Small assembly shops press bearings, bushes and shafts into housings, and their customers want proof that each joint is sound. They need a floor-standing CNC servo press that closes to a set depth or force and records force against travel.

One operator loads parts by hand from the front, standing or on a high stool, for whole shifts indoors. Nobody's hand may be in the tool as it closes. Lines are rearranged a few times a year, so the press must roll across the shop floor without a crane, then stand firm. There is no compressed air.

Tools have a 20 mm shank, 40 mm long. Fixtures locate on a 20 mm pin and clamp with M10 screws on a 100 x 75 mm grid. Stopping distances follow ISO 13855, and the electrics IEC 60204-1.

The maker welds and machines steel plate. It will not buy moulds or casting patterns for this press.

| Item | Target or limit |
|---|---|
| Yearly volume | 150 |
| Continuous force | 1 t (9.8 kN) |
| Ram travel | at least 180 mm |
| Clear height, table to tool mount, ram up | at least 270 mm |
| Ram axis to frame behind it | at least 130 mm |
| Longest part, lying across the table | 550 mm |
| Clamping surface | at least 400 x 250 mm |
| Table height | 750 to 920 mm |
| Leg room | 450 mm wide, 150 mm deep at the feet |
| Start to free access again, over a full stroke with the last 40 mm at pressing speed | at most 4.5 s |
| Depth repeatability | 0.02 mm |
| Force reading | within 1% |
| Width, depth, height | 900, 950, 2200 mm |
| Mass | at most 750 kg |
| Supply | 380 V three-phase with neutral, 2 kW |

## Design

**What 1 t does to the machine**

The ram pushes down on the work with 9.8 kN, and the work pushes back. If that loop closes inside one frame, the stand below carries only weight. Three more cases matter: an overload, a ram that overruns its travel, and a hand that reaches in while the ram closes.

**An open front, and a frame that bends a little**

A portal frame hardly bends, but a 550 mm part lying across the table would need uprights further apart than that, with a heavy beam between them. A C-frame leaves both sides open, and its head plate spans only 365 mm.

The price is bending in the column. Two 12.7 mm side plates, 363 mm deep, stand behind the throat. The force acts 331.6 mm ahead of their middle, which gives 3.25 kN m. The stress is 3,250,000 / 558,000 + 9,800 / 9,220 = about 7 MPa. The column's bending opens the throat by about 0.03 mm at the ram. I accept that for the open sides, but bed, head and screw give a little too, so the controller must correct the depth by the measured force, and depth must be tested under load.

A cast frame would need a pattern. I weld it from S235 plate, stress-relieve it, and then machine the bed and the head's seats, so that welding distortion does not reach the ram's alignment.

**Turning 8.3 N m into a tonne**

The ram hangs on a 32 x 10 ball screw. Driven directly, the screw needs 9,800 x 0.010 / (2π x 0.9) = 17.3 N m. That is twice what a 1.3 kW motor gives, and the motor would stand on top of the machine. A 24:72 toothed belt puts the motor upright behind the screw. Rated torque then gives 8.3 x 3 x 0.97 x 0.9 x 2π / 0.010 = 13.7 kN. At 160 mm/s the motor turns at 2,880 rpm, just under its 3,000 rpm limit.

Two angular-contact bearings in tandem take the pressing force, and a third, facing the other way, takes the pull. The bearing under the pulley floats, so it takes none of the thrust.

**Measuring force where nothing moves**

A load cell between ram and tool would need a moving cable. At 40 mm high it would also cut the clear height from 300 to 260 mm, below the target. I put a ring cell above the bearings instead, where it stands still and all the thrust passes through it. It is rated at 20 kN, so the drive must limit the peak to that.

**Keeping the ram straight**

The ram is 75 mm across, hard-chromed 42CrMo4. It runs in a 100 mm long bronze bush at the bottom and on a guide strip round its head. A roller between two hardened rails stops it from turning. At full force the roller carries 17.3 N m / 0.06 m = about 290 N. The travel is 200 mm with 15 mm of overtravel at each end, closed by polyurethane buffers.

**Hands out of the tool**

At full speed, a full stroke takes 160/160 + 40/35 + 200/160 = 3.4 s before ramps. An interlocked door would have to open and close in the 1.1 s that remain. I use a light curtain across the front, fixed guards at the sides and beside the column, and two start buttons that must be held while the ram closes. The two-hand rule asks for 260 mm clear between the caps. At 275 mm between centres there would be only 247 mm, so the buttons stand 290 mm apart, which leaves 262 mm.

A 280 mm curtain would leave a hand 120 mm under its beams, and about 70 mm between them and the head. So the curtain is 450 mm long and starts at the table's top. Sheet ledges close the gaps round the table, and a steel roof on the guards' posts, 13 mm above the top beam, runs round the head.

Fixed straight to the posts, the beams would stand 143 mm ahead of the tool holder. Straps carry them 30 mm further forward, to 173 mm. From 160 mm/s I estimate 106 ms to stop, for which ISO 13855 asks 2,000 x 0.106 = 212 mm. The drive's safety functions therefore hold closing to 100 mm/s, which asks for 2,000 x 0.078 = 156 mm. Tools up to about 110 mm across keep that distance. Over the last 40 mm they hold it to 35 mm/s, where the stop takes 47 ms and asks for 2,000 x 0.047 = 94 mm, with a least value of 100 mm. Tools up to 225 mm across keep that.

**A stand that is also the cabinet**

The stand is a frame of 60 x 4 mm tube clad in sheet, with most of the electrics inside, so no separate cabinet takes floor space. A recess in its front gives leg room. Four levelling casters of 500 kg each let the press roll, then lift it onto pads. The table sits on a 35 mm bolster, which brings its top to 830 mm. It carries the fixture pin's bore and the M10 grid.

**Processes for 150 a year**

- Frame and stand plates are laser, plasma or flame cut and welded. Holes that must align are drilled in jigs or after welding.
- Covers, console, door and the table's ledges are laser-cut and folded sheet, which needs no dedicated tools. Bends therefore have one small radius, except the rolled brow and chin of the front cover.
- Table, bolster, drive plate and motor plate are milled. The bores that must agree are cut in one set-up.
- Ram, housing, nose and bearing sleeve are turned, and the running faces ground.
- Guard posts and rails are sawn from stock aluminium profile, and their panes are routed. The guards' roof and the curtain's straps are laser-cut plate.

Screw and nut, bearings, belt and pulleys, motor with brake, load cell, curtain, screen, buttons, casters and cabinet gear are bought.

**Order of assembly**

1. Weld and coat the stand, and fit the casters.
2. Weld, relieve, machine and paint the C-frame, and bolt it to the stand with four M16.
3. Dowel and screw down bolster and table, and screw the ledges to the table.
4. Build the press unit on the bench: ram, screw, bearings, cell, housing, drive plate, motor and belt.
5. Lower it into the head plate's recess, and fix it from below with eight M8. Each takes 1.2 kN of the pressing force.
6. Push up the nose with its bush, then fit the tool holder.
7. Fit cabinet gear, console, guards and curtain, then wire, cover, slide in the guards' roof from the front, test and calibrate.

**Check against the brief**

The model below doesn't yet have a brake on the screw itself, nor a yellow background to its emergency stop, and its release waits for both.

| Target | Verdict |
|---|---|
| Force 9.8 kN | Met: 13.7 kN at rated torque |
| Travel 180 mm | Met: 200 mm |
| Clear height 270 mm | Met: 300 mm under the tool holder |
| Axis to frame 130 mm | Met: 150 mm |
| Part 550 mm long | Met: 633 mm between the curtain bars |
| Surface 400 x 250 mm | Met: 470 x 300 mm |
| Tool shank, fixture pin and grid | Met: 20 mm bores, the tool's 40 mm deep; eight M10 on 100 x 75 mm |
| Rolls, then stands firm | Met: casters of 500 kg each, where even two alone would carry only 633 / 2 = 317 kg each, with screw-down pads that lift the wheels 4 mm off the floor |
| Table height | Met: 830 mm, 834 mm with the pads fully out |
| Leg room | Met above the casters: 502 mm wide, 190 mm deep. At the floor only 445 mm is clear if both front wheels point inward, so they are turned outward before levelling |
| Cycle 4.5 s | To be tested with tools up to about 110 mm across: 160/100 + 40/35 + 200/160 = 4.0 s before ramps, about 4.1 s with them. Missed with tools over about 150 mm across, see below |
| No hand in the tool | Missed until the screw has its own brake: should the belt break, the ram would drop. The ways round the beams are closed, and closing asks for 156 mm where the holder has 173 mm, but stopping times are still to be measured, see below |
| Closes to depth or force, records force against travel | Not shown yet: cell, encoder, controller and panel PC are in the model, but their software must be written and tried |
| Depth 0.02 mm, force 1% | To be tested. About 300 mm of screw lies between bearings and nut at full stroke, and 6 °C of warming lengthens it by 300 x 0.0000115 x 6 = 0.02 mm, so a correction for heat must be worked out first |
| Width, depth, height | Met with the signal light upright: about 811, 860 and 1,957 mm, casters swung out and pads down. Folded sideways, the light makes it 980 mm wide |
| Mass 750 kg | Estimate 633 kg, to be weighed; a tenth more would still pass |
| Supply 2 kW | Met: 1.5 kW rated, and no compressed air |
| IEC 60204-1 | Missed until the emergency stop gets a yellow background in place of its grey collar and dark plate. The rest is to be tested on the wired machine |
| Volume 150 | No dedicated moulds or patterns: met. Whether the shop can build about three a week depends on the hours per press, which have to be worked out |

**Weak spots I accept or must settle**

- The front ledge and the roof lie close beside the lowest and the highest beam, and a bright surface there could lead light round a finger. Both are painted matt black, and on every machine the curtain must find a 14 mm rod all along them.
- The stopping times are estimates, and must be measured on every machine: 2,000 x the stopping time must fit between beams and tool. Tools over about 110 mm across need a lower limit than 100 mm/s, set with the tool. 80 mm/s should need about 2,000 x 0.068 = 136 mm, but makes a full stroke 160/80 + 40/35 + 200/160 = 4.4 s before ramps. Ramps as steep as these stops add about 0.1 s, which uses up the 4.5 s, so tools over about 150 mm across miss it. This stays open: the buyer must name the widest tool, and if it is wider than that, longer straps must carry the beams further forward, with ledge and roof to match.
- Brake and encoder sit on the motor, so the belt holds the ram. The belt needs regular inspection, and the ram must be blocked before the belt is slackened. Should it break, the ram would drop, so a spring-set brake must act on the screw itself, and set as soon as the screw stops following the motor; room for it and its sensor has to be worked out.
- At full stroke the guides' play lets the tool wander 0.02 + 0.035 x 320/186 = 0.08 mm each way. Close fits need a fixture that guides the part.

design.py (build123d, millimetres) builds the pieces and their assembly, and ends with product, the parts list, where each made piece names the folder of its shop programs. Its other words: bodies: what moves as one, the first standing still; joins: how the copies of a body hold; joints: a tree, each at 0 in the pose drawn; stops: copies that meet at the end of a range; couples: gears, screws, belts and cables; order: each copy with the way it comes from, and how far; show: about six seconds of the product at work; carries: the load of its use; yearly: how many are made in a year; spec: the ratings, loads, sizes and flows of such a product; drives: what moves each axis; tools: tool points with their payload; unit: two parts of one bought reducer or screw; harnesses: wires and cables with their ends, holds and runs, cut to length. Part 1 of 5:

FILE: design.py
"""C-frame CNC servo press: 9.8 kN, 200 mm stroke, on a cabinet stand with guards and light curtain."""

import math

from build123d import *


# The datum lies on the floor, under the middle of the stand's front face. Plates of the
# weldments are drawn from it, so that holes which are machined together share their places.

SIDES = (-1, 1)
UP, DOWN = Rot(0, 0, 0), Rot(180, 0, 0)
FRONT, BACK = Rot(90, 0, 0), Rot(90, 180, 0)
LEFT, RIGHT = Rot(90, -90, 0), Rot(90, 90, 0)
OUTWARD = {-1: LEFT, 1: RIGHT}

# Metric fasteners
PITCH = {3: 0.5, 4: 0.7, 5: 0.8, 6: 1, 8: 1.25, 10: 1.5, 12: 1.75, 16: 2}
CLEAR = {3: 3.4, 4: 4.5, 5: 5.5, 6: 6.6, 8: 9, 10: 11, 12: 13.5, 16: 18}
CAP_HEAD = {3: (5.5, 2.5), 4: (7, 3), 5: (8.5, 4), 6: (10, 5), 8: (13, 6), 12: (18, 10), 16: (24, 14)}
BUTTON_HEAD = {3: (5.7, 2), 4: (7.6, 2.5), 5: (9.5, 3), 6: (10.5, 4), 8: (14, 5)}
WASHER = {4: (4.3, 9, 0.8), 5: (5.3, 10, 1), 8: (8.4, 16, 1.6), 10: (10.5, 20, 2), 16: (17, 30, 3)}
SAFETY_WASHER = (8.4, 13, 0.8)  # ribbed and dished; drawn pressed flat
EYE_BOLT = {10: (17, 25, 25, 45), 16: (27, 35, 36, 62)}  # DIN 580: shank, collar, eye, height
clinch_hole = 5.4  # self-clinching nut M4
DEVICE_HOLE = {16: (16.2, 1.7, 17.9), 22: (22.5, 3.2, 24.1)}  # IEC 60947-5-1: hole, width of its notch, size over the notch
slip = 0.03  # clearance of a pilot, off the shaft
sheet = 1.9  # covers and console
sheet_r = 2

# Stand
stand_w, stand_top = 775, 618
stand_d = 750
caster_h, foot_w, foot_t = 115, 120, 25.4
stand_bottom = caster_h + foot_t
skin, skin_r, top_t, floor_t = 2.66, 3, 7.94, 4.76
tube, tube_wall, vent_hole = 60, 4, 5
leg_play = 0.6  # each leg is tacked against the outer corner of its socket
leg_x, leg_front = 314, 68
leg_rear = stand_d - leg_front
floor_top, under_top = stand_bottom + floor_t, stand_top - top_t
under_rail = under_top - tube
inside_x, inside_rear = stand_w / 2 - skin, stand_d - skin
knee_w, knee_top = 502, under_rail - skin
knee_near, knee_far, knee_upper, knee_lower = 75, 190, 482, 359
cable_window, cable_window_y = (352, 180), 527  # in the base plate
# The stand's top is the cabinet's roof; the cables pass it in two sealed strips
front_entry, rear_entry = (0, 473, 346), (93, 581, 160)  # x, y and length
entry_w, entry_h, entry_slot, entry_end, entry_flange, entry_screw_y = 54, 14, 24, 6, 4, 21
entry_r, entry_wall, entry_ledge, entry_squeeze = 4, 3, 2, 1.5  # the grommets lie on a ledge, squeezed by a ninth
entry_gasket, entry_gasket_free = 1.5, 2
# The fan blows filtered air past the drive and out through a filter in the door; the column breathes through its rear cover
vent_cut, vent_holes, vent_y, vent_z, fan_depth = 125, 136, 545, 330, 60
vent_w, vent_t, mat_w, mat_front, mat_back = 150, 5, 119, 1, -7  # a filter mat behind the grille
bead_outer, bead_t, bead_groove = 147, 3, 2  # foam gasket behind the fan's frame

# Levelling casters
caster_plate, caster_plate_t, caster_holes = 98, 7, 75
wheel_d, wheel_w, wheel_trail = 75, 32, 54
axle_d, axle_l, axle_sink_d = 12, 60, 17
skirt_d, skirt_x, skirt_bottom, skirt_top, fork_w, fork_flare = 82, -13, 16, 53, 54, 9
pad_offset, pad_clear, pad_travel, pad_thread = -18, 10, 14, (34, 46)
thumb_d, thumb_bottom, thumb_top = 54, 61, 73
caster_headings = (-68, -40, 90, 90)

# Cabinet door
door_w, door_h, door_z, door_depth, door_gap, door_t = 590, 416, 355, 13, 1.5, 1.52
opening_w, opening_h = 546, 366
seal_w, seal_t = 8, 15.5
seal_squeeze = seal_t - (door_gap + door_depth - door_t)  # a sixth, between door and stand
door_face = stand_d + door_gap + door_depth
hinge_d, hinge_half, hinge_spread = 12, 30, 260
hinge_x, hinge_y = door_w / 2 + 8, stand_d + 9
lock_x, lock_hole, lock_flats = -243, 22.5, 20
outlet_at = (90, 70)  # outlet filter, as seen from behind the machine
door_stud = (-200, -130)  # earth stud, as seen from behind the machine
door_sensor, door_switch_x, door_switch_z = (60, 25, 24), -150, 549.5
switch_gap, switch_set = 3, 1.5  # to the magnet; slots set the switch by this much each way
door_magnet_z = door_switch_z - door_sensor[1] - switch_gap
magnet_lift = 16  # a spacer brings the magnet squarely under the switch

# C-frame
frame_w, frame_front, frame_rear, height = 390, 60, 715, 1950
side_t = 12.7
inner_w = frame_w - 2 * side_t
side_rear = frame_rear - sheet
base_w, base_t, base_front, base_r = 555, 25.4, 52, 60
base_rear = 722
base_top = stand_top + base_t
base_bolts = [(s * 243, y) for y in (125, 620) for s in SIDES]
bolt_pad_w, bolt_pad_t = 50, 20
throat, axis_y = 150, 200
throat_y = axis_y + throat
throat_top = 1400
bed_top, bed_t, bed_proud = 750, 36, 2
head_bottom, chin_r, brow_r = 1250, 60, 18
head_t, head_seat, head_seat_d = 45, 4, 148  # a recess centres the housing
head_top = head_bottom + head_t
cover_end, seam = frame_front + chin_r, 0.5
rib_w = 80
rear_plate_t, rear_plate_top, lid_drop = 4.76, 710, 35
rear_cover_bottom, switch_cover_lap, switch_cover_zs = 900, 5, (735, 870)  # under the rear cover a second one opens the column's foot
cover_screw_y, cover_screw_zs = 85, [1286 + 206 * i for i in range(4)]
cover_rail_t, cover_rail_play = 4.76, 0.5  # the screws spring the rails out against the side plates
edge_x = (frame_w - side_t) / 2
lid_screw_ys, edge_thread = (160, 420, 680), 12
rear_screw_zs = [930 + 238 * i for i in range(5)]
air_slot, air_slot_pitch, air_slot_rows, air_slot_xs, air_slot_zs = (5, 70), 14, 8, (-90, 0, 90), (1000, 1720)  # in the rear cover
eye_z, left_eyes, boss_h, boss_spigot = 1456, (135, 385), 12, 25
right_eyes = (405, 485)  # the centre of gravity lies between the four eyes
console_way, console_way_size = (20, 676), (110, 28)  # cable slot under the bed
isolator_at, mains_at = (68, 840), (68, 678)
# The isolator stays wired on its bracket, with its clamp screws toward the rear; its handle comes away with the cover
isolator_size, isolator_shoulder, isolator_entry, isolator_setback = (62, 66, 62), 34, 22, 76
isolator_holes, isolator_bracket = [(s * 38, 0) for s in SIDES], (165, 40, 8)
handle_w, handle_t, handle_holes, handle_thread, handle_barrel, handle_hub = 66, 8, 48, 7, 10, 16
shaft_square, shaft_play, shaft_hub, shaft_grip = 6, 0.3, 12, 14
rung_w, rung_t, rung_pitch, rung_foot = 24, 3.04, 10, 20  # slotted bars that the cables are tied to
ladder_y, ladder_zs = 468.5, [775 + 270 * i for i in range(4)]
head_rung, feed_rung, bed_rung = (300, 1418.5), (586.5, 700), (400, 671.5)
frame_earth, site_earth = (650, 780), (680, 705)  # in the right side plate

# Table
table_w, table_d, table_t, table_top, table_r = 470, 300, 45, 830, 15
table_bottom, table_chamfer, table_shift = table_top - table_t, 1.5, -1  # clear of the column
bolster_d, bolster_t = 2 * (axis_y - frame_front), table_bottom - bed_top
bolster_eyes = [(s * 60, 0) for s in SIDES]  # M10 for lifting eyes
table_screws = [(sx * 150, sy * 105) for sx in SIDES for sy in SIDES]
table_dowels = [(s * 150, 0) for s in SIDES]
dowel_d, dowel_depth, table_sink = 10, 18, (20, 13)
ledge_t, ledge_drop, ledge_h, ledge_screw, ledge_ys = 3.04, 1, 30, 20, (-100, 100)  # ledges close the gaps round the table
tool_bore, fixture_thread = 20, 20
fixture_holes = [(100 * i, 75 * k) for i in (-1, 0, 1) for k in (-1, 0, 1) if i or k]  # the front row lies over 100 behind the curtain's beams

# Ram and tool holder
stroke, overtravel, opening = 200, 15, 350
ram_d, ram_face = 75, table_top + opening
ram_chrome = 0.02
ram_ground = ram_d - 0.04 - 2 * ram_chrome  # f6 once it is plated
holder_d, holder_h, set_screw_up = 78, 50, 13
spigot_d, spigot_h, socket_depth, tool_depth = 40, 30, 32, 40
neck_d, neck_floor, cone_tip = 32, 3, 2  # the set screw's cone bears on the neck's upper flank and draws the holder up
corner_r = 0.8  # in the inside corners of ram and holder
nose_d, nose_flange = 155, 16
nose_bottom = head_bottom - nose_flange

# Press unit
pilot_d, unit_circle, unit_screws, unit_thread = 112, 130, 8, 22
nose_thread, housing_spigot_h, pin_d, pin_depth, pin_hole = 16, 6, 8, 12, (8.3, 14)
bush_d, bush_l, bush_seat, bush_play = 85, 100, 14, 0.04
# From a nipple under the nose the grease rises to a gallery round the bush, and passes its wall into a groove
grease_y, grease_z, grease_port_depth, gallery_d = 50, 48, 50, 99
grease_groove, grease_groove_depth, grease_bore = 6, 1, 4
wiper_d, wiper_h, wiper_mouth, wiper_land = 83, 6.5, 79.5, 1.5  # groove for a wiper DH 75
nose_top = nose_bottom + bush_seat + bush_l
lower_buffer_h, upper_buffer_h, buffer_seat = 20, 24, 3
ram_head_d, ram_head_h, ram_flat, ram_flat_h = 107, 60, 51, 34
ring_groove_d, ring_groove_w, ring_groove_z, ring_gap = 105, 15, 38, 4  # for a 15 x 1.5 guide strip
coupler_relief = (20, 3)  # in the ram's top, under the nut's nipple
ram_head = nose_top + lower_buffer_h + overtravel + stroke
ram_top = ram_head + ram_head_h
ram_bore, ram_bore_depth = 36, 360  # the screw's end is still 20 off the floor when the nut meets the upper buffer
ram_drilled, ram_drilled_depth = 35.9, ram_bore_depth + 10  # gun-drilled, with a run-out for the hone
ram_relief = 3  # run-out of the grinding wheel
screw_d, lead, ball_circle, ball_d, race_r = 32, 10, 33.4, 6.35, 3.3
nut_d, nut_body, nut_flange_d, nut_flange, nut_flats, nut_circle = 50, 76, 80, 14, 62, 65  # ball nut 32
nut_angles, nut_thread = (45, 90, 135, 225, 270, 315), 20
nut_bore, nut_wiper, nut_circuits, circuit_balls = 35, 4, 4, 18
deflector_d, return_arc, lift_arc, channel_arc, ball_lift = 23, 56, 68, 96, 3.1  # the balls return over the screw's land
screw_end = ram_top - nut_body - stroke - 3 * lead
nut_race = screw_end + stroke + 4.5 * lead - ram_top  # in step with the screw's race
cap_bottom, cap_t, cap_spigot = ram_top + nut_flange + overtravel + upper_buffer_h, 12, 2
cap_gap = 0.5  # under the sleeve, so that the cap's spigot clamps the outer rings
sleeve_bottom, sleeve_d, sleeve_h, sleeve_circle, sleeve_throat = cap_bottom + cap_t, 90, 70, 76, 52
thrust_bearing, thrust_count, thrust_balls = (25, 62, 17), 3, 11  # 7305
thrust_bottom = sleeve_bottom + cap_spigot
thrust_top = thrust_bottom + thrust_count * thrust_bearing[2]
spacer_d, spacer_h = 35, 43
sleeve_thread, steady_flat, steady_play = 17, 1.5, 0.4
cap_sink, unit_sink = (11, 6.5), (14, 9)  # counterbores
housing_d, housing_bore, housing_top = 150, 108, sleeve_bottom + sleeve_h
guide_bottom, guide_l, guide_t, guide_screw_y = nose_top + 16, 300, 9, 28
guide_leg, guide_edge, guide_relief, guide_relief_depth = 12, 36, 3.175, 0.8
housing_flat, housing_flat_l = 66, guide_l + 2
guide_slot, guide_slot_l, guide_slot_r = 40, guide_l + 20, 8
guide_screw_zs = [16 + 67 * i for i in range(5)]
guide_z = guide_bottom + guide_l / 2
guide_cover_w, guide_cover_l, guide_cover_holes = 44, guide_slot_l + 32, guide_slot_l + 16
nipple_z, grease_hole = ram_top + nut_flange / 2, 20  # the nut is greased at home, through side plate and guide cover
roller_d, roller_w, roller_cheek, roller_stud, roller_thread = 22, 12, 0.6, 23, 12  # cam follower KR22
roller_fit = roller_stud - roller_thread - WASHER[10][2]  # reamed for the plain part of the stud
guide_back = guide_slot / 2 - 0.2  # room to set the rails to the roller
sensor_lead = 3  # a sensor switches when the edge of the ram's head is this far from its axis
home_lead = sensor_lead - 2  # home switches 2 before the top of the stroke
limit_lead = sensor_lead + 3  # the limits switch 3 past the stroke and 12 before the buffers; from full speed the ram stops in 8
sensors = [(180, ram_top + home_lead), (150, ram_top + limit_lead), (180, ram_head - stroke - limit_lead)]  # home, upper and lower limit
sensor_seat, sensor_seat_d, sensor_tip, sensor_l = 73, 25, housing_bore / 2 + 0.5, 40
cell_h, cell_angle = 40, 135
drive_w, drive_t, drive_recess, drive_front, drive_rear = 210, 25, 3, -100, 300
drive_bottom = housing_top + cell_h - drive_recess
drive_top = drive_bottom + drive_t
ear_x, ear_y, ear_w = 135, 40, 40  # the lifting eyes stand outside the belt cover, abreast of the unit's centre of gravity
drive_eyes = [(s * ear_x, ear_y) for s in SIDES]
top_bearing, top_bearing_z = (20, 52, 15), drive_bottom + 7  # 6304
shoulder_ring_h, land_d, land_h = 6, 23, 2  # a plain land above the locknut's thread carries the ring on which that bearing abuts
screw_step, step_relief = top_bearing_z - shoulder_ring_h, (19.6, 2)  # an undercut lets the ring lie flat
ANGULAR, DEEP_GROOVE = (0.35, 0.9), (0.6, 0.6)  # the inner ring's lower and upper shoulder, in ball sizes under the pitch circle

# Belt drive, 8M-800-30
belt_pitch, belt_w, belt_back, belt_centres = 8, 30, 2.2, 198.5
motor_teeth, screw_teeth, groove_depth, groove_r, tip_r = 24, 72, 3.4, 2.6, 0.9
belt_teeth, belt_tooth_r, cord_height = 100, 2.5, 0.685
motor_y = axis_y + belt_centres
motor_w, motor_l, motor_spigot, motor_circle, motor_shaft = 130, 195, 110, 145, 22  # servo 130
motor_flange, brake_l, encoder_l = 12, 38, 30
motor_box, motor_box_z = (100, 30), -105
motor_plugs, socket_h = {34: 23, 0: 17, -34: 12}, 14  # x and thread of the sockets for power, encoder and brake
motor_plate_t, motor_plate_w, motor_plate_d = 12.7, 206, 148  # narrower than the drive plate, to stay clear of the belt cover
motor_slots = [(sx * 86, sy * 50) for sx in SIDES for sy in SIDES]
motor_slot_l, motor_slot_shift, tension_thread = 23, 3, 18
bar_w = 20
pulley_bottom, pulley_h, pulley_step = drive_top + 16, 43, 4
pulley_top = pulley_bottom + pulley_h
end_washer_t = 4.76
hub_d, rim_bore, web_t, web_r, web_hole_d, web_circle = 64, 160, 10, 3, 32, 110
key_w, key_l, key_z, key_seat_depth, keyway_depth = 6, 32, pulley_bottom + 21, 3.5, 2.8  # DIN 6885
pulley_spacer_d, pulley_spacer_z = 29, top_bearing_z + top_bearing[2]
hood_t, hood_h, hood_lap, hood_hem, hood_thread = 1.52, 80, 20, 14, 10  # belt cover

# Screen, control strip and tower light
screen_w, screen_h, screen_z, bezel_t, gasket_t = 334, 260, 1588, 10, 2
gasket_free = 2.5  # squeezed by a fifth
glass_w, glass_h = 260, 192
screen_cut, screen_depth = (304, 230), 46
screen_screws = [(x, s * 123) for x in (-120, 0, 120) for s in SIDES]
strip_w, strip_h, strip_z, strip_t = 325, 65, 1385, 1.52
strip_screws = [(sx * 155, sy * 26) for sx in SIDES for sy in SIDES]
key_x, strip_button_xs, usb_x, usb_screws = -41, (6, 54, 102), 140, 36
strip_window, strip_window_x, usb_window = (208, 48), 45, (10, 20)
strip_face = frame_front - strip_t
tower_y, tower_z, tower_out, tower_d, tower_circle, knuckle_d = 130, 1473, 52, 70, 44, 50
pivot_recess, pivot_rim, pivot_rim_h = 16, 24, 1.5
tower_way = 14  # cable hole behind the foot
lens_h, lens_ring, lens_bottom = 53, 12, 130
lens_neck, lens_neck_h, bayonet_d, bayonet_lip, bayonet_arc = 60, 5, 64, 3, 20  # the tiers lock together by these necks

# Console
console_w, console_top, console_tilt, console_slope, console_face = 415, 765, 30, 100, 76
tilt_cos, tilt_sin = math.cos(math.radians(console_tilt)), math.sin(math.radians(console_tilt))
console_nose = (-console_slope * tilt_cos, console_top - console_slope * tilt_sin)
console_chin = (console_nose[0] + console_face * tilt_sin, console_nose[1] - console_face * tilt_cos)
console_back_t, console_rung_l = 3.04, 150
console_rung = (frame_front - console_back_t - rung_w / 2, bed_rung[1])
console_screws = [(sx * 160, z) for sx in SIDES for z in (668, 698)]
panel_w, panel_h, panel_t, start_spread = 390, 80, 1.9, 290  # over 260 clear between the start caps
start_d, start_h, stop_d, stop_h, stop_collar = 28, 18, 46, 38, 22
stop_dish_d, stop_dish = 36, 1
start_travel, stop_travel, plunger_floor = 3, 4, -8
panel_window = (356, 62)
panel_screws = [(sx * 187, sy * 32) for sx in SIDES for sy in SIDES]
on_slope = Pos(0, console_nose[0] / 2, (console_top + console_nose[1]) / 2) * Rot(console_tilt, 0, 0)
on_panel = on_slope * Pos(0, 0, panel_t)

# Guards and light curtain
profile, guard_h, rear_guard_h = 35, 675, 635
slot_mouth, slot_lip, slot_room, slot_floor, core_d = 8.2, 2.2, 16.5, 9, 6.8  # slot B8
guard_top = stand_top + guard_h
guard_x = (stand_w - profile) / 2
rear_guard_bottom, rear_guard_y = guard_top - rear_guard_h, throat_y + profile / 2
inner_post_x = (frame_w + profile) / 2
side_rail_l, rear_rail_l = throat_y - profile, guard_x - inner_post_x - profile
side_guard_y = profile + side_rail_l / 2
side_light, rear_light = (side_rail_l, guard_h - 2 * profile), (rear_rail_l, rear_guard_h - 2 * profile)
pane_t, pane_grip, edging_t = 6, 7.5, 1.3  # the rubber edging is squeezed to 1.1 between pane and slot
key_hole, rail_thread, head_hole = 7.5, 22, 11
rail_screws, rail_screw_seat = (-120, 120), 22
guard_tie_zs, bracket_w, bracket_t = (100, 535), 28, 4
roof_t, roof_thread = 4.76, 12
curtain_w, curtain_l, curtain_bottom, curtain_cap = 31, 450, table_top, 10
strap_t, curtain_lead = 4.76, 30  # straps carry the beams this far ahead of the front posts' middle
curtain_x, curtain_y = guard_x - (profile + curtain_w) / 2 - strap_t, profile / 2 - curtain_lead
curtain_screw_zs = (30, 420)
beam_edge = curtain_y - 1.5  # roof and front ledge reach just past the beams
ledge_x = guard_x - profile / 2 - 1.5
conduit_d, conduit_r, conduit_z, gland_l, conduit_grip = 25, 68, 693, 40, 6
conduit_thread, curtain_cable_d, mains_thread, mains_cable_d, gland_seal = 20, 6.2, 25, 12, 20

# Cabinet
gear_w, gear_h, gear_t, gear_y = 520, 350, 4.76, 428
gear_face = gear_y + gear_t
post_w, post_t, post_x, gear_screw_z = 30, 12, 248, 160
duct_w, duct_h, duct_l, duct_x, duct_zs = 25, 60, 320, -75, (-161, 0, 161)
upper_row, lower_row = 80, -80
upper_rail_l, upper_rail_x, lower_rail_l, end_clamp = 270, -43, 336, (6, 44, 34)
terminal_size, terminal_entry = (6.2, 64, 52), 9
power_pitch, clamp_drop, clamp_depth = 10.16, 12, 8  # the screw terminals of drive, filter and isolator are rated 1000 V
terminal_xs = [mains_at[0] + terminal_size[0] * i for i in range(-2, 3)]
drive_at, filter_at, board_at = (168, 70), (168, -105), (-205, 62)
drive_size, resistor_size, filter_size = (80, 168, 180), (60, 165, 30), (64, 80, 60)
resistor_y, resistor_z = 581, 890
resistor_place = Pos(inner_w / 2, resistor_y, resistor_z) * LEFT  # on the side plate, in the column's rising air
drive_holes = [(0, s * 90) for s in SIDES]
resistor_holes, resistor_thread = [(0, s * 88) for s in SIDES], 7
filter_holes, filter_entry = [(s * 38, 0) for s in SIDES], 36
board_w, board_h, board_t, board_lift = 56, 70, 1.6, 25
board_holes = [(sx * 23, sy * 30) for sx in SIDES for sy in SIDES]
earth_bar_at, earth_bar_holes, earth_ways = (140, 560), 110, [11 * i for i in range(-3, 4)]
filter_earth, stud_l, earth_nut_h, earth_washer_t, lug_t = Pos(17, 0, filter_size[2]), 16, 5.2, 0.7, 0.8
mount_w, mount_h = 20, 5
# Bare metal clips close round the cables' screens, which are turned back over the jackets
clip_t, clip_w, clip_reach, clip_tab = 0.75, 12, 11, 5.5
shield_t, shield_x, shield_foot, shield_h, shield_l, shield_clip_z = 3.04, 165, 26, 74, 128, 65
motor_cable_d, resistor_cable_d = 8.5, 7.6
motor_cable_x, resistor_cable_x = (shield_x - clip_t - d / 2 for d in (motor_cable_d, resistor_cable_d))
shield_y = (front_entry[1] + resistor_y) / 2
shield_holes = [(18, s * 35) for s in SIDES]
cell_clip_at = (board_at[0] + clip_reach, board_at[1] + 77)


# ---------------------------------------------------------------- drawing aids

def outline(points, plane=Plane.XY):
    """A sketch through corners (u, v) or (u, v, radius)."""
    with BuildSketch(plane) as shape:
        with BuildLine():
            Polyline(*[p[:2] for p in points], close=True)
        make_face()
        for u, v, radius in (p for p in points if len(p) == 3):
            fillet(shape.vertices().sort_by_distance((u, v, 0))[0], radius)
    return shape.sketch


def folded(path, t):
    """Corners of a bent sheet's section. The path is one face, with the inside radius at each bend; the metal lies to its left."""
    ways = [(Vector(*b[:2]) - Vector(*a[:2])).normalized() for a, b in zip(path, path[1:])]
    near, far = [], []
    for point, a, b in zip(path, [ways[0], *ways], [*ways, ways[-1]]):
        other = Vector(*point[:2]) + Vector(-a.Y - b.Y, a.X + b.X) * (t / (1 + a.dot(b)))
        turns_left = a.cross(b).Z > 0
        near.append((*point[:2], *(r + t * turns_left for r in point[2:])))
        far.append((other.X, other.Y, *(r + t * (not turns_left) for r in point[2:])))
    return near + far[::-1]


def across(points, width):
    """Adds a (y, z) outline, centred on x = 0."""
    extrude(outline(points, Plane.YZ.offset(-width / 2)), width, dir=(1, 0, 0))


def turned(points, mode=Mode.ADD):
    """Revolves a (diameter, z) outline about z."""
    revolve(outline([(p[0] / 2, *p[1:]) for p in points], Plane.XZ), Axis.Z, mode=mode)


def disc(d, z0, z1, places=(UP,), mode=Mode.ADD):
    with Locations(*[p * Pos(0, 0, (z0 + z1) / 2) for p in places]):
        Cylinder(d / 2, z1 - z0, mode=mode)


def ring(bore, d, z0, z1, mode=Mode.ADD):
    turned([(bore, z0), (d, z0), (d, z1), (bore, z1)], mode)


def slab(w, h, z0, z1, r=0, places=(UP,), mode=Mode.ADD):
    with BuildSketch(*[Plane(p).offset(z0) for p in places]) as shape:
        RectangleRounded(w, h, r) if r else Rectangle(w, h)
    extrude(shape.sketch, z1 - z0, mode=mode)


def hexagon(flats, z0, z1, mode=Mode.ADD):
    with BuildSketch(Plane.XY.offset(z0)) as shape:
        RegularPolygon(flats / 2, 6, major_radius=False)
    extrude(shape.sketch, z1 - z0, mode=mode)


def drill(places, d, depth):
    """Holes from each place, against its z."""
    disc(d, -depth, 0, places, Mode.SUBTRACT)


def core(d, pitch=None):
    """The tap drill of a thread."""
    return round(d - (pitch or PITCH[d]) + 0.01, 1)


def tap(places, d, depth):
    """Blind threads, with the core hole three pitches deeper."""
    drill(places, d, depth)
    drill(places, core(d), depth + 3 * PITCH[d])


def reamed(places, d, depth):
    """Blind dowel holes, with the drilled hole 2 deeper."""
    drill(places, d, depth)
    drill(places, d - 0.2, depth + 2)


def pocket(places, w, h, depth, r=0):
    slab(w, h, -depth, 0, r, places, Mode.SUBTRACT)


def slot(places, w, length, depth):
    """Round-ended slots along each place's y."""
    with BuildSketch(*[Plane(p) for p in places]) as shape:
        SlotOverall(length, w, rotation=90)
    extrude(shape.sketch, -depth, mode=Mode.SUBTRACT)


def device_holes(places, size, depth):
    """Panel holes with the notch that keeps a button or switch from turning."""
    d, notch, over = DEVICE_HOLE[size]
    drill(places, d, depth)
    pocket([p * Pos(0, (over - d / 2) / 2) for p in places], notch, over - d / 2, depth)


def device_lug(size, depth):
    """Adds the lug on a button's barrel that lies in that notch."""
    d, notch, over = DEVICE_HOLE[size]
    slab(notch - 0.2, 2, -depth, 0, places=[Pos(0, over - d / 2 - 1.3)])


def wire_entries(place, count):
    """The mouths of a row of power terminals."""
    drill([place * Pos(power_pitch * (i - (count - 1) / 2), 0) for i in range(count)], 6, clamp_depth)


def spots(place, points):
    return [place * Pos(*p) for p in points]


def square(side):
    return [(sx * side / 2, sy * side / 2) for sx in SIDES for sy in SIDES]


def circle(d, angles):
    return [(d / 2 * math.cos(math.radians(a)), d / 2 * math.sin(math.radians(a))) for a in angles]


def radial(angle, radius, z):
    """A place that looks outward from the z axis."""
    return Rot(0, 0, angle) * Pos(radius, 0, z) * RIGHT


def on_axis(z):
    return Pos(0, axis_y, z)


def on_gear(x, z, out=0):
    """A place on the cabinet's mounting plate, from its middle, looking at the door."""
    return Pos(x, gear_face + out, door_z + z) * BACK


def ends_of(length):
    """The two fixing holes of a duct or mounting rail."""
    return [(s * (length / 2 - 20), 0) for s in SIDES]


def entry_holes(length):
    """The fixing holes of a cable entry strip."""
    return [(x, s * entry_screw_y) for x, _ in ends_of(length) for s in SIDES]


def key_holes(length, way):
    """Where a key passes through a guard post to the screws of its two rails."""
    return [Pos(0, 0, z) * way * Pos(0, 0, profile / 2) for z in (profile / 2, length - profile / 2)]


unit_holes = circle(unit_circle, [(i + 0.5) * 360 / unit_screws for i in range(unit_screws)])
nose_holes = circle(unit_circle, range(45, 360, 90))
housing_pin = Pos(0, unit_circle / 2)
grease_port = Pos(0, grease_y) * DOWN
bush_ports = [radial(a, bush_d / 2, grease_z - bush_seat) for a in (0, 180)]
sleeve_holes = circle(sleeve_circle, range(0, 360, 60))
nut_holes = circle(nut_circle, nut_angles)
circuit_places = [Pos(0, 0, nut_race + i * (1 + 1 / nut_circuits) * lead) * Rot(0, 0, 360 * i / nut_circuits) for i in range(nut_circuits)]
deflector_seat = radial(0, nut_d / 2, lead / 2)
motor_holes = circle(motor_circle, range(45, 360, 90))
tower_holes = circle(tower_circle, (0, 180))
ledge_threads = [*(Pos(x, table_shift - table_d / 2, -ledge_screw) * FRONT for x in (-150, 150)),
                 *(Pos(s * table_w / 2, table_shift + y, -ledge_screw) * OUTWARD[s] for s in SIDES for y in ledge_ys)]
roof_holes = [(s * guard_x, y) for y in (profile / 2, rear_guard_y) for s in SIDES]
bar_holes = [(x, 0) for x, _ in motor_slots[::2]]
web_holes = circle(web_circle, range(30, 360, 60))
drive_threads = [*((x, belt_centres + y) for x, y in motor_slots), *((x, drive_rear - bar_w / 2) for x, _ in bar_holes)]
hood_threads = [Pos(s * drive_w / 2, y, drive_t / 2) * OUTWARD[s] for s in SIDES for y in (-50, 200)]
hood_screws = [place * Pos(0, 0, seam + hood_t) for place in hood_threads]  # they spring the belt cover's side walls in
guide_seat = radial(0, housing_flat, guide_z - head_top)
guide_threads = spots(guide_seat, [(s * guide_screw_y, z - guide_l / 2) for s in SIDES for z in guide_screw_zs[::s]])
guide_cover_screws = [(0, s * guide_cover_holes / 2) for s in SIDES]
guide_cover_threads = spots(guide_seat * Pos(0, 0, guide_t), guide_cover_screws)
sensor_seats = [radial(angle, sensor_seat, z - head_top) for angle, z in sensors]
roller_seat = radial(0, ram_flat, ram_head + ram_flat_h / 2 - ram_face)
motor_sockets = [Pos(x, motor_w / 2 + 16, motor_box_z - motor_box[1] / 2 - socket_h) * DOWN for x in motor_plugs]
post_threads = [Pos(0, post_t / 2, door_z - floor_top + s * gear_screw_z) * BACK for s in SIDES]
edge_threads = [*(Pos(0, y, height - sheet) for y in lid_screw_ys), *(Pos(0, side_rear, z) * BACK for z in (*switch_cover_zs, *rear_screw_zs))]
curtain_holes = [Pos(profile / 2, 0, curtain_bottom - stand_top + z) * RIGHT for z in curtain_screw_zs]
corner_holes = [*key_holes(guard_h, FRONT), *(Pos(0, 0, guard_h - rear_guard_h) * p for p in key_holes(rear_guard_h, RIGHT))]
bottom_rail_holes = [Pos(0, profile / 2, side_rail_l / 2 + y) * BACK for y in rail_screws]
switch_holes = [(s * 20, 4) for s in SIDES]
usb_holes = [(usb_x, s * usb_screws / 2) for s in SIDES]
earth_holes = [(s * earth_bar_holes / 2, 0) for s in SIDES]
corners = [(s * leg_x, y) for y in (leg_front, leg_rear) for s in SIDES]
duct_places = [on_gear(duct_x, z) for z in duct_zs]
upper_rail_place, lower_rail_place = on_gear(upper_rail_x, upper_row), on_gear(duct_x, lower_row)
duct_fixings = [h for p in duct_places for h in spots(p, ends_of(duct_l))]
rail_fixings = [*spots(upper_rail_place, ends_of(upper_rail_l)), *spots(lower_rail_place, ends_of(lower_rail_l))]
gear_fixings = [*spots(on_gear(*drive_at), drive_holes), *spots(on_gear(*filter_at), filter_holes)]
resistor_threads = spots(Pos(-edge_x, 0) * resistor_place, resistor_holes)
board_fixings = spots(on_gear(*board_at), board_holes)
spacer_fixings = [*board_fixings, on_gear(*cell_clip_at)]
on_shield = Pos(shield_x, shield_y, door_z + drive_at[1] + drive_size[1] / 2)
shield_threads = spots(on_gear(*drive_at).inverse() * on_shield, shield_holes)
clip_threads = [Pos(0, y - shield_y, shield_clip_z) * LEFT * Rot(0, 0, 90 - 90 * s) * Pos(clip_reach, 0) for s, y in zip(SIDES, (front_entry[1], resistor_y))]
isolator_threads = spots(Pos(inner_w / 2 - isolator_at[0], 0), isolator_holes)
on_vent = Pos(stand_w / 2, vent_y, vent_z) * RIGHT
entry_screws = [(x + u, y + v) for x, y, length in (front_entry, rear_entry) for u, v in entry_holes(length)]


# ---------------------------------------------------------------- stand

def stand_tube(length):
    with BuildPart() as part:
        slab(tube, tube, 0, length, 2 * tube_wall)
        slab(tube - 2 * tube_wall, tube - 2 * tube_wall, 0, length, tube_wall, mode=Mode.SUBTRACT)
        drill([Pos(0, -tube / 2, length / 2) * FRONT], vent_hole, tube_wall)  # vent for welding
    return part.part


def make_leg():
    return stand_tube(under_top - stand_bottom)


def make_cross_rail():
    return stand_tube(2 * leg_x - tube)


def make_side_rail():
    return stand_tube(leg_rear - leg_front - tube)


def make_stand_top():
    with BuildPart() as part:
        extrude(outline([(-inside_x, skin, skin_r), (inside_x, skin, skin_r), (inside_x, inside_rear), (-inside_x, inside_rear)]), top_t)
        face = Pos(0, 0, top_t)
        for x, y, length in (front_entry, rear_entry):
            pocket([face * Pos(x, y)], length - 2 * entry_end, entry_slot, top_t, 4)
        drill(spots(face, entry_screws), 5, top_t)
        drill(spots(face, base_bolts), CLEAR[16], top_t)
        drill(spots(face, [(s * guard_x, side_guard_y + y) for s in SIDES for y in rail_screws]), 6, top_t)
    return part.part


def make_stand_floor():
    notch_x, notch_y = knee_w / 2 + skin, knee_far + skin
    with BuildPart() as part:
        extrude(outline([(-inside_x, skin, skin_r), (-notch_x, skin), (-notch_x, notch_y), (notch_x, notch_y), (notch_x, skin),
                         (inside_x, skin, skin_r), (inside_x, inside_rear), (-inside_x, inside_rear)]), floor_t)
        sockets = [Pos(s * (leg_x - leg_play / 2), y, floor_t) for y in (leg_front + leg_play / 2, leg_rear - leg_play / 2) for s in SIDES]
        pocket(sockets, tube + leg_play, tube + leg_play, floor_t, 2 * tube_wall)
        drill(spots(Pos(*earth_bar_at, floor_t), earth_holes), 5, floor_t)
    return part.part


def make_stand_shell():
    x = stand_w / 2
    with BuildPart() as part:
        section = folded([(-x, stand_d), (-x, 0, skin_r), (x, 0, skin_r), (x, stand_d)], skin)
        extrude(outline(section, Plane.XY.offset(stand_bottom)), stand_top - stand_bottom)
        recess = [(-knee_w / 2, stand_bottom), (knee_w / 2, stand_bottom), (knee_w / 2, knee_top, 3), (-knee_w / 2, knee_top, 3)]
        extrude(outline(recess, Plane.XZ), -skin, mode=Mode.SUBTRACT)
        pocket([on_vent], vent_cut, vent_cut, skin, 3)
        drill(spots(on_vent, square(vent_holes)), clinch_hole, skin)
    return part.part


def make_knee_wall():
    with BuildPart() as part:
        across(folded([(skin, knee_top), (knee_near, knee_top, skin_r), (knee_near, knee_upper, skin_r),
                       (knee_far, knee_lower, skin_r), (knee_far, stand_bottom)], skin), knee_w)
    return part.part


def make_knee_cheek():
    with BuildPart() as part:
        across([(skin, stand_bottom), (knee_far + skin, stand_bottom), (knee_far + skin, under_rail), (skin, under_rail)], skin)
    return part.part


def make_stand_back():
    with BuildPart() as part:
        slab(2 * inside_x, stand_top - stand_bottom, 0, skin, places=[Pos(0, (stand_top + stand_bottom) / 2)])
        pocket([Pos(0, door_z, skin)], opening_w, opening_h, skin, 8)
        slot(spots(Pos(door_switch_x, door_switch_z, skin), switch_holes), CLEAR[4], CLEAR[4] + 2 * switch_set, skin)
    return part.part


def make_foot_plate():
    with BuildPart() as part:
        slab(foot_w, foot_w, 0, foot_t, 3)
        drill(spots(Pos(0, 0, foot_t), square(caster_holes)), 8, foot_t)
    return part.part


def make_bolt_pad():
    with BuildPart() as part:
        slab(bolt_pad_w, bolt_pad_w, -bolt_pad_t, 0)
        drill([UP], 16, bolt_pad_t)
    return part.part


def make_plate_post():
    with BuildPart() as part:
        slab(post_w, post_t, 0, under_rail - floor_top)
        drill(post_threads, 6, post_t)
    return part.part


def make_door():
    """A pan with open corners; its outer face lies on z = 0."""
    x, y, bend = door_w / 2, door_h / 2, sheet_r + door_t
    with BuildPart() as part:
        across(folded([(y, -door_depth), (y, 0, sheet_r), (-y, 0, sheet_r), (-y, -door_depth)], door_t), door_w - 2 * bend)
        sides = folded([(x, -door_depth), (x, 0, sheet_r), (-x, 0, sheet_r), (-x, -door_depth)], door_t)
        extrude(outline(sides, Plane.XZ), y - bend, both=True)
        with BuildSketch(Pos(-lock_x, 0)):
            Circle(lock_hole / 2)
            Rectangle(lock_flats + 0.2, lock_hole + 1, mode=Mode.INTERSECT)
        extrude(amount=-door_t, mode=Mode.SUBTRACT)
        pocket([Pos(*outlet_at)], vent_cut, vent_cut, door_t, 3)
        drill(spots(Pos(*outlet_at), square(vent_holes)), clinch_hole, door_t)
        drill(spots(Pos(-door_switch_x, door_magnet_z - door_z), switch_holes), CLEAR[4], door_t)
        drill([Pos(*door_stud)], 6, door_t)
    return part.part


def make_magnet_spacer():
    with BuildPart() as part:
        slab(*door_sensor[:2], -magnet_lift, 0)
        drill(spots(UP, switch_holes), CLEAR[4], magnet_lift)
    return part.part


def make_mounting_plate():
    to_plate = on_gear(0, 0).inverse()
    with BuildPart() as part:
        slab(gear_w, gear_h, -gear_t, 0, 5)
        drill([Pos(sx * post_x, sy * gear_screw_z) for sx in SIDES for sy in SIDES], CLEAR[6], gear_t)
        drill([to_plate * p for p in (*duct_fixings, *rail_fixings, *gear_fixings)], 4, gear_t)
        drill([to_plate * p for p in spacer_fixings], 3, gear_t)
    return part.part


def make_shield_plate():
    """Stands on the drive's chassis, and leads the screen currents of motor and resistor cable straight back to it."""
    with BuildPart() as part:
        extrude(outline(folded([(0, shield_h), (0, 0, skin_r), (shield_foot, 0)], shield_t), Plane.XZ), shield_l / 2, both=True)
        drill(spots(Pos(0, 0, shield_t), shield_holes), CLEAR[4], shield_t)
        drill(clip_threads, 4, shield_t)
    return part.part


def make_amplifier_board():
    with BuildPart() as part:
        slab(board_w, board_h, 0, board_t)
        drill(spots(Pos(0, 0, board_t), board_holes), 3.2, board_t)
    return part.part


# ---------------------------------------------------------------- C-frame and table

def make_base_plate():
    x = base_w / 2
    with BuildPart() as part:
        extrude(outline([(-x, base_front, base_r), (x, base_front, base_r), (x, base_rear, base_r), (-x, base_rear, base_r)]), base_t)
        pocket([Pos(0, cable_window_y, base_t)], *cable_window, base_t, 13)
        drill(spots(Pos(0, 0, base_t), base_bolts), CLEAR[16], base_t)
    return part.part


def side_plate(side):
    front, top, jaw, sill = frame_front + sheet, height - sheet, head_bottom + sheet, bed_top - bed_proud

    def outside(y, z):
        return Pos(side * side_t / 2, y, z) * OUTWARD[side]

    with BuildPart() as part:
        across([(frame_front, base_top), (side_rear, base_top), (side_rear, top, 3), (front, top, brow_r - sheet), (front, jaw, chin_r - sheet),
                (throat_y, jaw, 6), (throat_y, sill, 6), (frame_front, sill)], side_t)
        drill([outside(cover_screw_y, z) for z in cover_screw_zs], CLEAR[5], side_t)
        tap(edge_threads, 5, edge_thread)
        drill([outside(rear_guard_y + profile, rear_guard_bottom + z) for z in guard_tie_zs], 6, side_t)
        drill([outside(y, eye_z) for y in (left_eyes if side < 0 else right_eyes)], boss_spigot, side_t)
        if side > 0:
            drill([outside(tower_y, tower_z)], tower_way, side_t)
            drill(spots(outside(tower_y, tower_z), tower_holes), 4, side_t)
            drill([outside(*frame_earth), outside(*site_earth)], 6, side_t)
            drill([outside(axis_y, nipple_z)], grease_hole, side_t)
            tap(resistor_threads, 4, resistor_thread)
    return part.part


def make_left_side_plate():
    return side_plate(-1)


def make_right_side_plate():
    return side_plate(1)


def cross_plate(top, t):
    """Adds an upright plate between the side plates, from the base up; it is drawn flat, with y for the height."""
    slab(inner_w, top - base_top, -t, 0, places=[Pos(0, (top + base_top) / 2)])


def make_throat_plate():
    with BuildPart() as part:
        cross_plate(throat_top, side_t)
        pocket([Pos(*console_way)], *console_way_size, side_t, 10)
    return part.part


def make_apron():
    with BuildPart() as part:
        cross_plate(bed_top - bed_t, side_t)
        pocket([Pos(*console_way)], *console_way_size, side_t, 10)
        drill(spots(UP, console_screws), 6, side_t)
    return part.part


def make_rear_plate():
    """A low sill that carries the mains gland."""
    with BuildPart() as part:
        cross_plate(rear_plate_top, rear_plate_t)
        drill([Pos(*mains_at)], mains_thread + 0.5, rear_plate_t)  # gland M25
    return part.part


def make_isolator_bracket():
    """A flat bar; its end at x = 0 is welded to the right side plate."""
    length, wide, t = isolator_bracket
    with BuildPart() as part:
        slab(length, wide, -t, 0, places=[Pos(length / 2, 0)])
        drill(isolator_threads, 4, t)
    return part.part


def make_frame_rib():
    with BuildPart() as part:
        slab(inner_w, rib_w, 0, side_t)
    return part.part


def tie_slots(length):
    count = int(length / 2 / rung_pitch) - 1
    slot([Pos(rung_pitch * i, 0, rung_t / 2) for i in range(-count, count + 1)], 6, 14, rung_t)


def make_tie_bar():
    """Its folded feet lie on the side plates."""
    x, back = inner_w / 2, -rung_t / 2
    with BuildPart() as part:
        section = folded([(-x, back + rung_foot), (-x, back, skin_r), (x, back, skin_r), (x, back + rung_foot)], rung_t)
        extrude(outline(section, Plane.XZ), rung_w / 2, both=True)
        tie_slots(inner_w - rung_foot)
    return part.part


def make_bed_plate():
    with BuildPart() as part:
        slab(inner_w, throat_y - frame_front, -bed_t, 0, places=[Pos(0, (throat_y + frame_front) / 2 - axis_y)])
        drill(spots(UP, table_screws), 12, bed_t)
        drill(spots(UP, table_dowels), dowel_d, dowel_depth)
    return part.part


def make_head_plate():
    front, under = cover_end + seam, Pos(0, 0, -head_t) * DOWN
    with BuildPart() as part:
        slab(inner_w, throat_y - front, -head_t, head_seat, places=[Pos(0, (throat_y + front) / 2 - axis_y)])
        drill([Pos(0, 0, head_seat)], head_seat_d, head_seat)  # H7, the housing's seat
        drill([UP], pilot_d, head_t)
        drill(spots(UP, unit_holes), CLEAR[8], head_t)
        drill(spots(under, unit_holes), *unit_sink)  # the housing's screws lie under the nose's flange
        tap(spots(under, nose_holes), 8, nose_thread)
        drill([housing_pin], pin_d, pin_depth)
    return part.part


def make_eye_boss():
    with BuildPart() as part:
        turned([(16, -side_t), (boss_spigot - 0.2, -side_t), (boss_spigot - 0.2, 0), (35, 0), (35, boss_h - 1), (33, boss_h), (16, boss_h)])
    return part.part


def make_bolster():
    with BuildPart() as part:
        slab(frame_w, bolster_d, -bolster_t, 0, 3)
        drill(spots(UP, table_screws), CLEAR[12], bolster_t)
        drill(spots(UP, table_dowels), dowel_d, bolster_t)
        drill(spots(UP, bolster_eyes), 10, bolster_t)
    return part.part


def make_table():
    with BuildPart() as part:
        slab(table_w, table_d, -table_t, 0, table_r, [Pos(0, table_shift)])
        chamfer(part.faces().sort_by(Axis.Z)[-1].edges(), table_chamfer)
        drill([UP], tool_bore, table_t)  # H7, centres the fixture
        drill(spots(UP, table_screws), CLEAR[12], table_t)
        drill(spots(UP, table_screws), *table_sink)
        reamed(spots(Pos(0, 0, -table_t) * DOWN, table_dowels), dowel_d, dowel_depth)
        drill(spots(UP, fixture_holes), 10, fixture_thread)
        drill(spots(UP, fixture_holes), core(10), table_t)
        tap(ledge_threads, 5, 10)
    return part.part


def make_front_ledge():
    """Keeps a hand from coming up between beams and table; its front corners leave room for the curtain's bars and conduits."""
    back, top = axis_y + table_shift - table_d / 2, table_top - ledge_drop
    with BuildPart() as part:
        across(folded([(back, top - ledge_h), (back, top, skin_r), (beam_edge, top)], ledge_t), 2 * ledge_x)
        pocket([Pos(s * curtain_x, curtain_y, table_top) for s in SIDES], curtain_w + 8, curtain_w + 3, ledge_h)
        drill([on_axis(table_top) * p * Pos(0, 0, ledge_t) for p in ledge_threads[:2]], CLEAR[5], ledge_t)
    return part.part


def make_side_ledge():
    """Drawn from the middle of the table's top."""
    x, top = table_w / 2, -ledge_drop
    with BuildPart() as part:
        extrude(outline(folded([(ledge_x, top), (x, top, skin_r), (x, top - ledge_h)], ledge_t), Plane.XZ), table_d / 2 - 1, both=True)
        drill([Pos(x + ledge_t, y, -ledge_screw) * RIGHT for y in ledge_ys], CLEAR[5], ledge_t)
    return part.part


# ---------------------------------------------------------------- press unit

def make_nose():
    top, fit = nose_top - nose_bottom, pilot_d - 0.09  # e7 in head plate and housing
    with BuildPart() as part:
        turned([(wiper_mouth, 0), (nose_d - 3, 0), (nose_d, 1.5), (nose_d, nose_flange), (fit, nose_flange), (fit, top - 2), (fit - 2, top),
                (bush_d + 1, top), (bush_d, top - 1.5), (bush_d, bush_seat), (ram_d + 3, bush_seat), (ram_d + 3, wiper_h), (wiper_d, wiper_h),
                (wiper_d, wiper_land), (wiper_mouth, wiper_land)])
        drill(spots(DOWN, nose_holes), CLEAR[8], nose_flange)
        drill(spots(DOWN, nose_holes), *unit_sink)
        disc(gallery_d, grease_z - grease_groove / 2, grease_z + grease_groove / 2, mode=Mode.SUBTRACT)
        drill([grease_port], 6, 8)  # behind the ram
        drill([grease_port], core(6), grease_port_depth)
    return part.part


def make_guide_bush():
    """Bonded onto the nose's shoulder with retaining compound, so that its honed bore keeps its size."""
    fit, groove = bush_d - bush_play, grease_z - bush_seat
    with BuildPart() as part:
        turned([(ram_d + 2, 0), (fit - 1, 0), (fit, 2), (fit, bush_l), (ram_d + 2, bush_l), (ram_d, bush_l - 2), (ram_d, 2)])
        disc(ram_d + 2 * grease_groove_depth, groove - grease_groove / 2, groove + grease_groove / 2, mode=Mode.SUBTRACT)
        drill(bush_ports, grease_bore, (bush_d - ram_d) / 2)
    return part.part


def make_ram():
    head, top = ram_head - ram_face, ram_top - ram_face
    seat = top - nut_body - 4
    with BuildPart() as part:
        turned([(spigot_d + 2, 0), (ram_ground - 2, 0), (ram_ground, 2), (ram_ground, head), (ram_head_d - 2, head), (ram_head_d, head + 1),
                (ram_head_d, top - 1), (ram_head_d - 2, top), (nut_d + 2, top), (nut_d, top - 1), (nut_d, seat, corner_r), (ram_bore + 4, seat), (ram_bore, seat - 4),
                (ram_bore, top - ram_bore_depth), (0, top - ram_bore_depth), (0, socket_depth), (spigot_d, socket_depth, corner_r), (spigot_d, 1)])
        ring(ring_groove_d, ram_head_d, head + ring_groove_z, head + ring_groove_z + ring_groove_w, Mode.SUBTRACT)
        drill([Pos(0, 0, top)], ram_drilled, ram_drilled_depth)
        with Locations((0, 0, head - ram_relief / 2)):
            Torus(ram_d / 2, ram_relief / 2, mode=Mode.SUBTRACT)
        drill([radial(-90, ram_d / 2, set_screw_up)], 8, ram_d / 2 - 15)
        tap(spots(Pos(0, 0, top), nut_holes), 8, nut_thread)  # nut housing 32
        pocket([Pos(ram_head_d / 4, 0, top)], ram_head_d / 2 + 1, *coupler_relief)
        slab(ram_head_d, ram_flat_h, 0, ram_head_d / 2 - ram_flat, places=[roller_seat], mode=Mode.SUBTRACT)
        drill([roller_seat], 10, ram_flat - 20)  # M10 x 1
    return part.part


def make_tool_holder():
    fit, neck, top = spigot_d - slip, holder_h + set_screw_up, holder_h + spigot_h
    flank = (fit - neck_d) / 2
    with BuildPart() as part:
        turned([(tool_bore + 2, 0), (holder_d - 3, 0), (holder_d, 1.5), (holder_d, holder_h - 1.5), (holder_d - 3, holder_h), (fit, holder_h, corner_r),
                (fit, neck - neck_floor - flank), (neck_d, neck - neck_floor), (neck_d, neck), (fit, neck + flank), (fit, top - 1.5), (fit - 3, top),
                (0, top), (0, tool_depth), (tool_bore, tool_depth, corner_r), (tool_bore, 1)])  # tool shank 20 H7
        drill([radial(-90, holder_d / 2, set_screw_up)], 8, holder_d / 2 - 5)
    return part.part


def make_housing():
    top, seat, fit = housing_top - head_top, nose_top - head_top + 2, head_seat_d - 0.1  # e7 in the head plate's recess
    with BuildPart() as part:
        turned([(pilot_d + 2, 0), (fit - 2, 0), (fit, 1), (fit, housing_spigot_h), (housing_d, housing_spigot_h + 1),
                (housing_d, top - 1), (housing_d - 2, top), (pilot_d + 2, top), (pilot_d, top - 1),
                (pilot_d, top - 6), (housing_bore, top - 13), (housing_bore, seat), (pilot_d, seat), (pilot_d, 1)])
        tap([*spots(DOWN, unit_holes), *spots(Pos(0, 0, top), unit_holes)], 8, unit_thread)
        drill([housing_pin * DOWN], *pin_hole)
        slab(housing_d, housing_flat_l, 0, housing_d / 2 - housing_flat, places=[guide_seat], mode=Mode.SUBTRACT)
        slab(guide_slot, guide_slot_l, -20, 20, guide_slot_r, [guide_seat], Mode.SUBTRACT)
        drill(guide_threads, 5, 24)
        tap(guide_cover_threads, 5, hood_thread)
        disc(sensor_seat_d, 0, housing_d / 2 - sensor_seat, sensor_seats, Mode.SUBTRACT)
        drill(sensor_seats, 12, 22)  # sensor M12 x 1
    return part.part

def make_guide_rail():
    """An angle section: its leg reaches into the housing's slot and carries the roller."""
    track = roller_d / 2 + slip
    with BuildPart() as part:
        extrude(outline([(-guide_leg, track), (guide_t, track), (guide_t, guide_edge), (0, guide_edge), (0, guide_back), (-guide_leg, guide_back)]), guide_l / 2, both=True)
        slot([Pos(0, guide_back, guide_l / 2) * Rot(0, 0, 45) * Pos(0, guide_relief - guide_relief_depth)], guide_relief, 2 * guide_relief, guide_l)  # grinding relief
        drill([Pos(guide_t, guide_screw_y, z - guide_l / 2) * RIGHT for z in guide_screw_zs], CLEAR[5], guide_t)
    return part.part


def make_guide_cover():
    """Keeps the grease in the roller's track; the housing breathes through its hole."""
    with BuildPart() as part:
        slab(guide_cover_w, guide_cover_l, -sheet, 0, 8)
        drill(spots(UP, guide_cover_screws), CLEAR[5], sheet)
        drill([Pos(0, nipple_z - guide_z)], grease_hole, sheet)
    return part.part


def make_bearing_sleeve():
    seat, shoulder = thrust_bearing[1], thrust_top - sleeve_bottom  # housing seat 7305
    with BuildPart() as part:
        turned([(seat + 1, 0), (sleeve_d - 1, 0), (sleeve_d, 0.5), (sleeve_d, sleeve_h - 0.5), (sleeve_d - 1, sleeve_h), (sleeve_throat + 1, sleeve_h),
                (sleeve_throat, sleeve_h - 0.5), (sleeve_throat, shoulder), (seat, shoulder), (seat, 1)])
        tap([*spots(DOWN, sleeve_holes), *spots(Pos(0, 0, sleeve_h), sleeve_holes)], 6, sleeve_thread)
    return part.part


def make_bearing_cap():
    fit, flange = thrust_bearing[1] - 0.1, cap_t - cap_gap
    with BuildPart() as part:
        turned([(50, 0), (sleeve_d - 1, 0), (sleeve_d, 0.5), (sleeve_d, flange), (fit, flange), (fit, cap_t + cap_spigot), (sleeve_throat, cap_t + cap_spigot),
                (sleeve_throat, cap_t - 1), (screw_d + 1, cap_t - 1), (screw_d + 1, buffer_seat), (50, buffer_seat)])
        drill(spots(DOWN, sleeve_holes), CLEAR[6], cap_t)
        drill(spots(DOWN, sleeve_holes), *cap_sink)
    return part.part


def spacer(shaft, d, length, edge=0.5):
    with BuildPart() as part:
        ring(shaft + 0.1, d, 0, length)
        chamfer(part.edges().filter_by(GeomType.CIRCLE), edge)
    return part.part


def make_bearing_spacer():
    return spacer(thrust_bearing[0], spacer_d, spacer_h)


def make_shoulder_ring():
    """Abutment for the 6304; its edges are only broken, so that it bears on the whole of the screw's land."""
    return spacer(top_bearing[0], pulley_spacer_d, shoulder_ring_h, 0.15)


def make_pulley_spacer():
    return spacer(top_bearing[0], pulley_spacer_d, pulley_bottom - pulley_spacer_z)


def make_drive_plate():
    x, fork, root = drive_w / 2, motor_w / 2 + 3, belt_centres - motor_w / 2 - 12
    tip, near, far = ear_x + ear_w / 2, ear_y - ear_w / 2, ear_y + ear_w / 2
    half = [(x, drive_front, 6), (x, near, 6), (tip, near, 12), (tip, far, 12), (x, far, 6), (x, drive_rear), (fork, drive_rear), (fork, root, 10)]
    with BuildPart() as part:
        extrude(outline([*half, *((-u, *rest) for u, *rest in half[::-1])]), drive_t)
        tap(hood_threads, 5, hood_thread)
        face = Pos(0, 0, drive_t)
        drill([DOWN], housing_d, drive_recess)
        drill([face], top_bearing[1], drive_t)  # housing seat 6304; the ring floats, so all thrust passes the load cell
        drill(spots(face, unit_holes), CLEAR[8], drive_t)
        drill(spots(face, unit_holes), *unit_sink)
        drill(spots(face, drive_threads), 8, drive_t)
        drill(spots(face, drive_eyes), 10, drive_t)
    return part.part


def make_motor_plate():
    with BuildPart() as part:
        slab(motor_plate_w, motor_plate_d, 0, motor_plate_t, 6)
        face = Pos(0, 0, motor_plate_t)
        drill([face], motor_spigot, motor_plate_t)  # servo 130 input
        drill(spots(face, motor_holes), 8, motor_plate_t)
        slot(spots(face * Pos(0, motor_slot_shift), motor_slots), CLEAR[8], motor_slot_l, motor_plate_t)
        tap([Pos(0, motor_plate_d / 2, motor_plate_t / 2) * BACK], 6, tension_thread)
    return part.part


def make_tension_bar():
    with BuildPart() as part:
        slab(motor_plate_w, bar_w, 0, bar_w)
        drill(spots(Pos(0, 0, bar_w), bar_holes), CLEAR[8], bar_w)
        drill([Pos(0, bar_w / 2, motor_plate_t / 2) * BACK], CLEAR[6], bar_w)
    return part.part
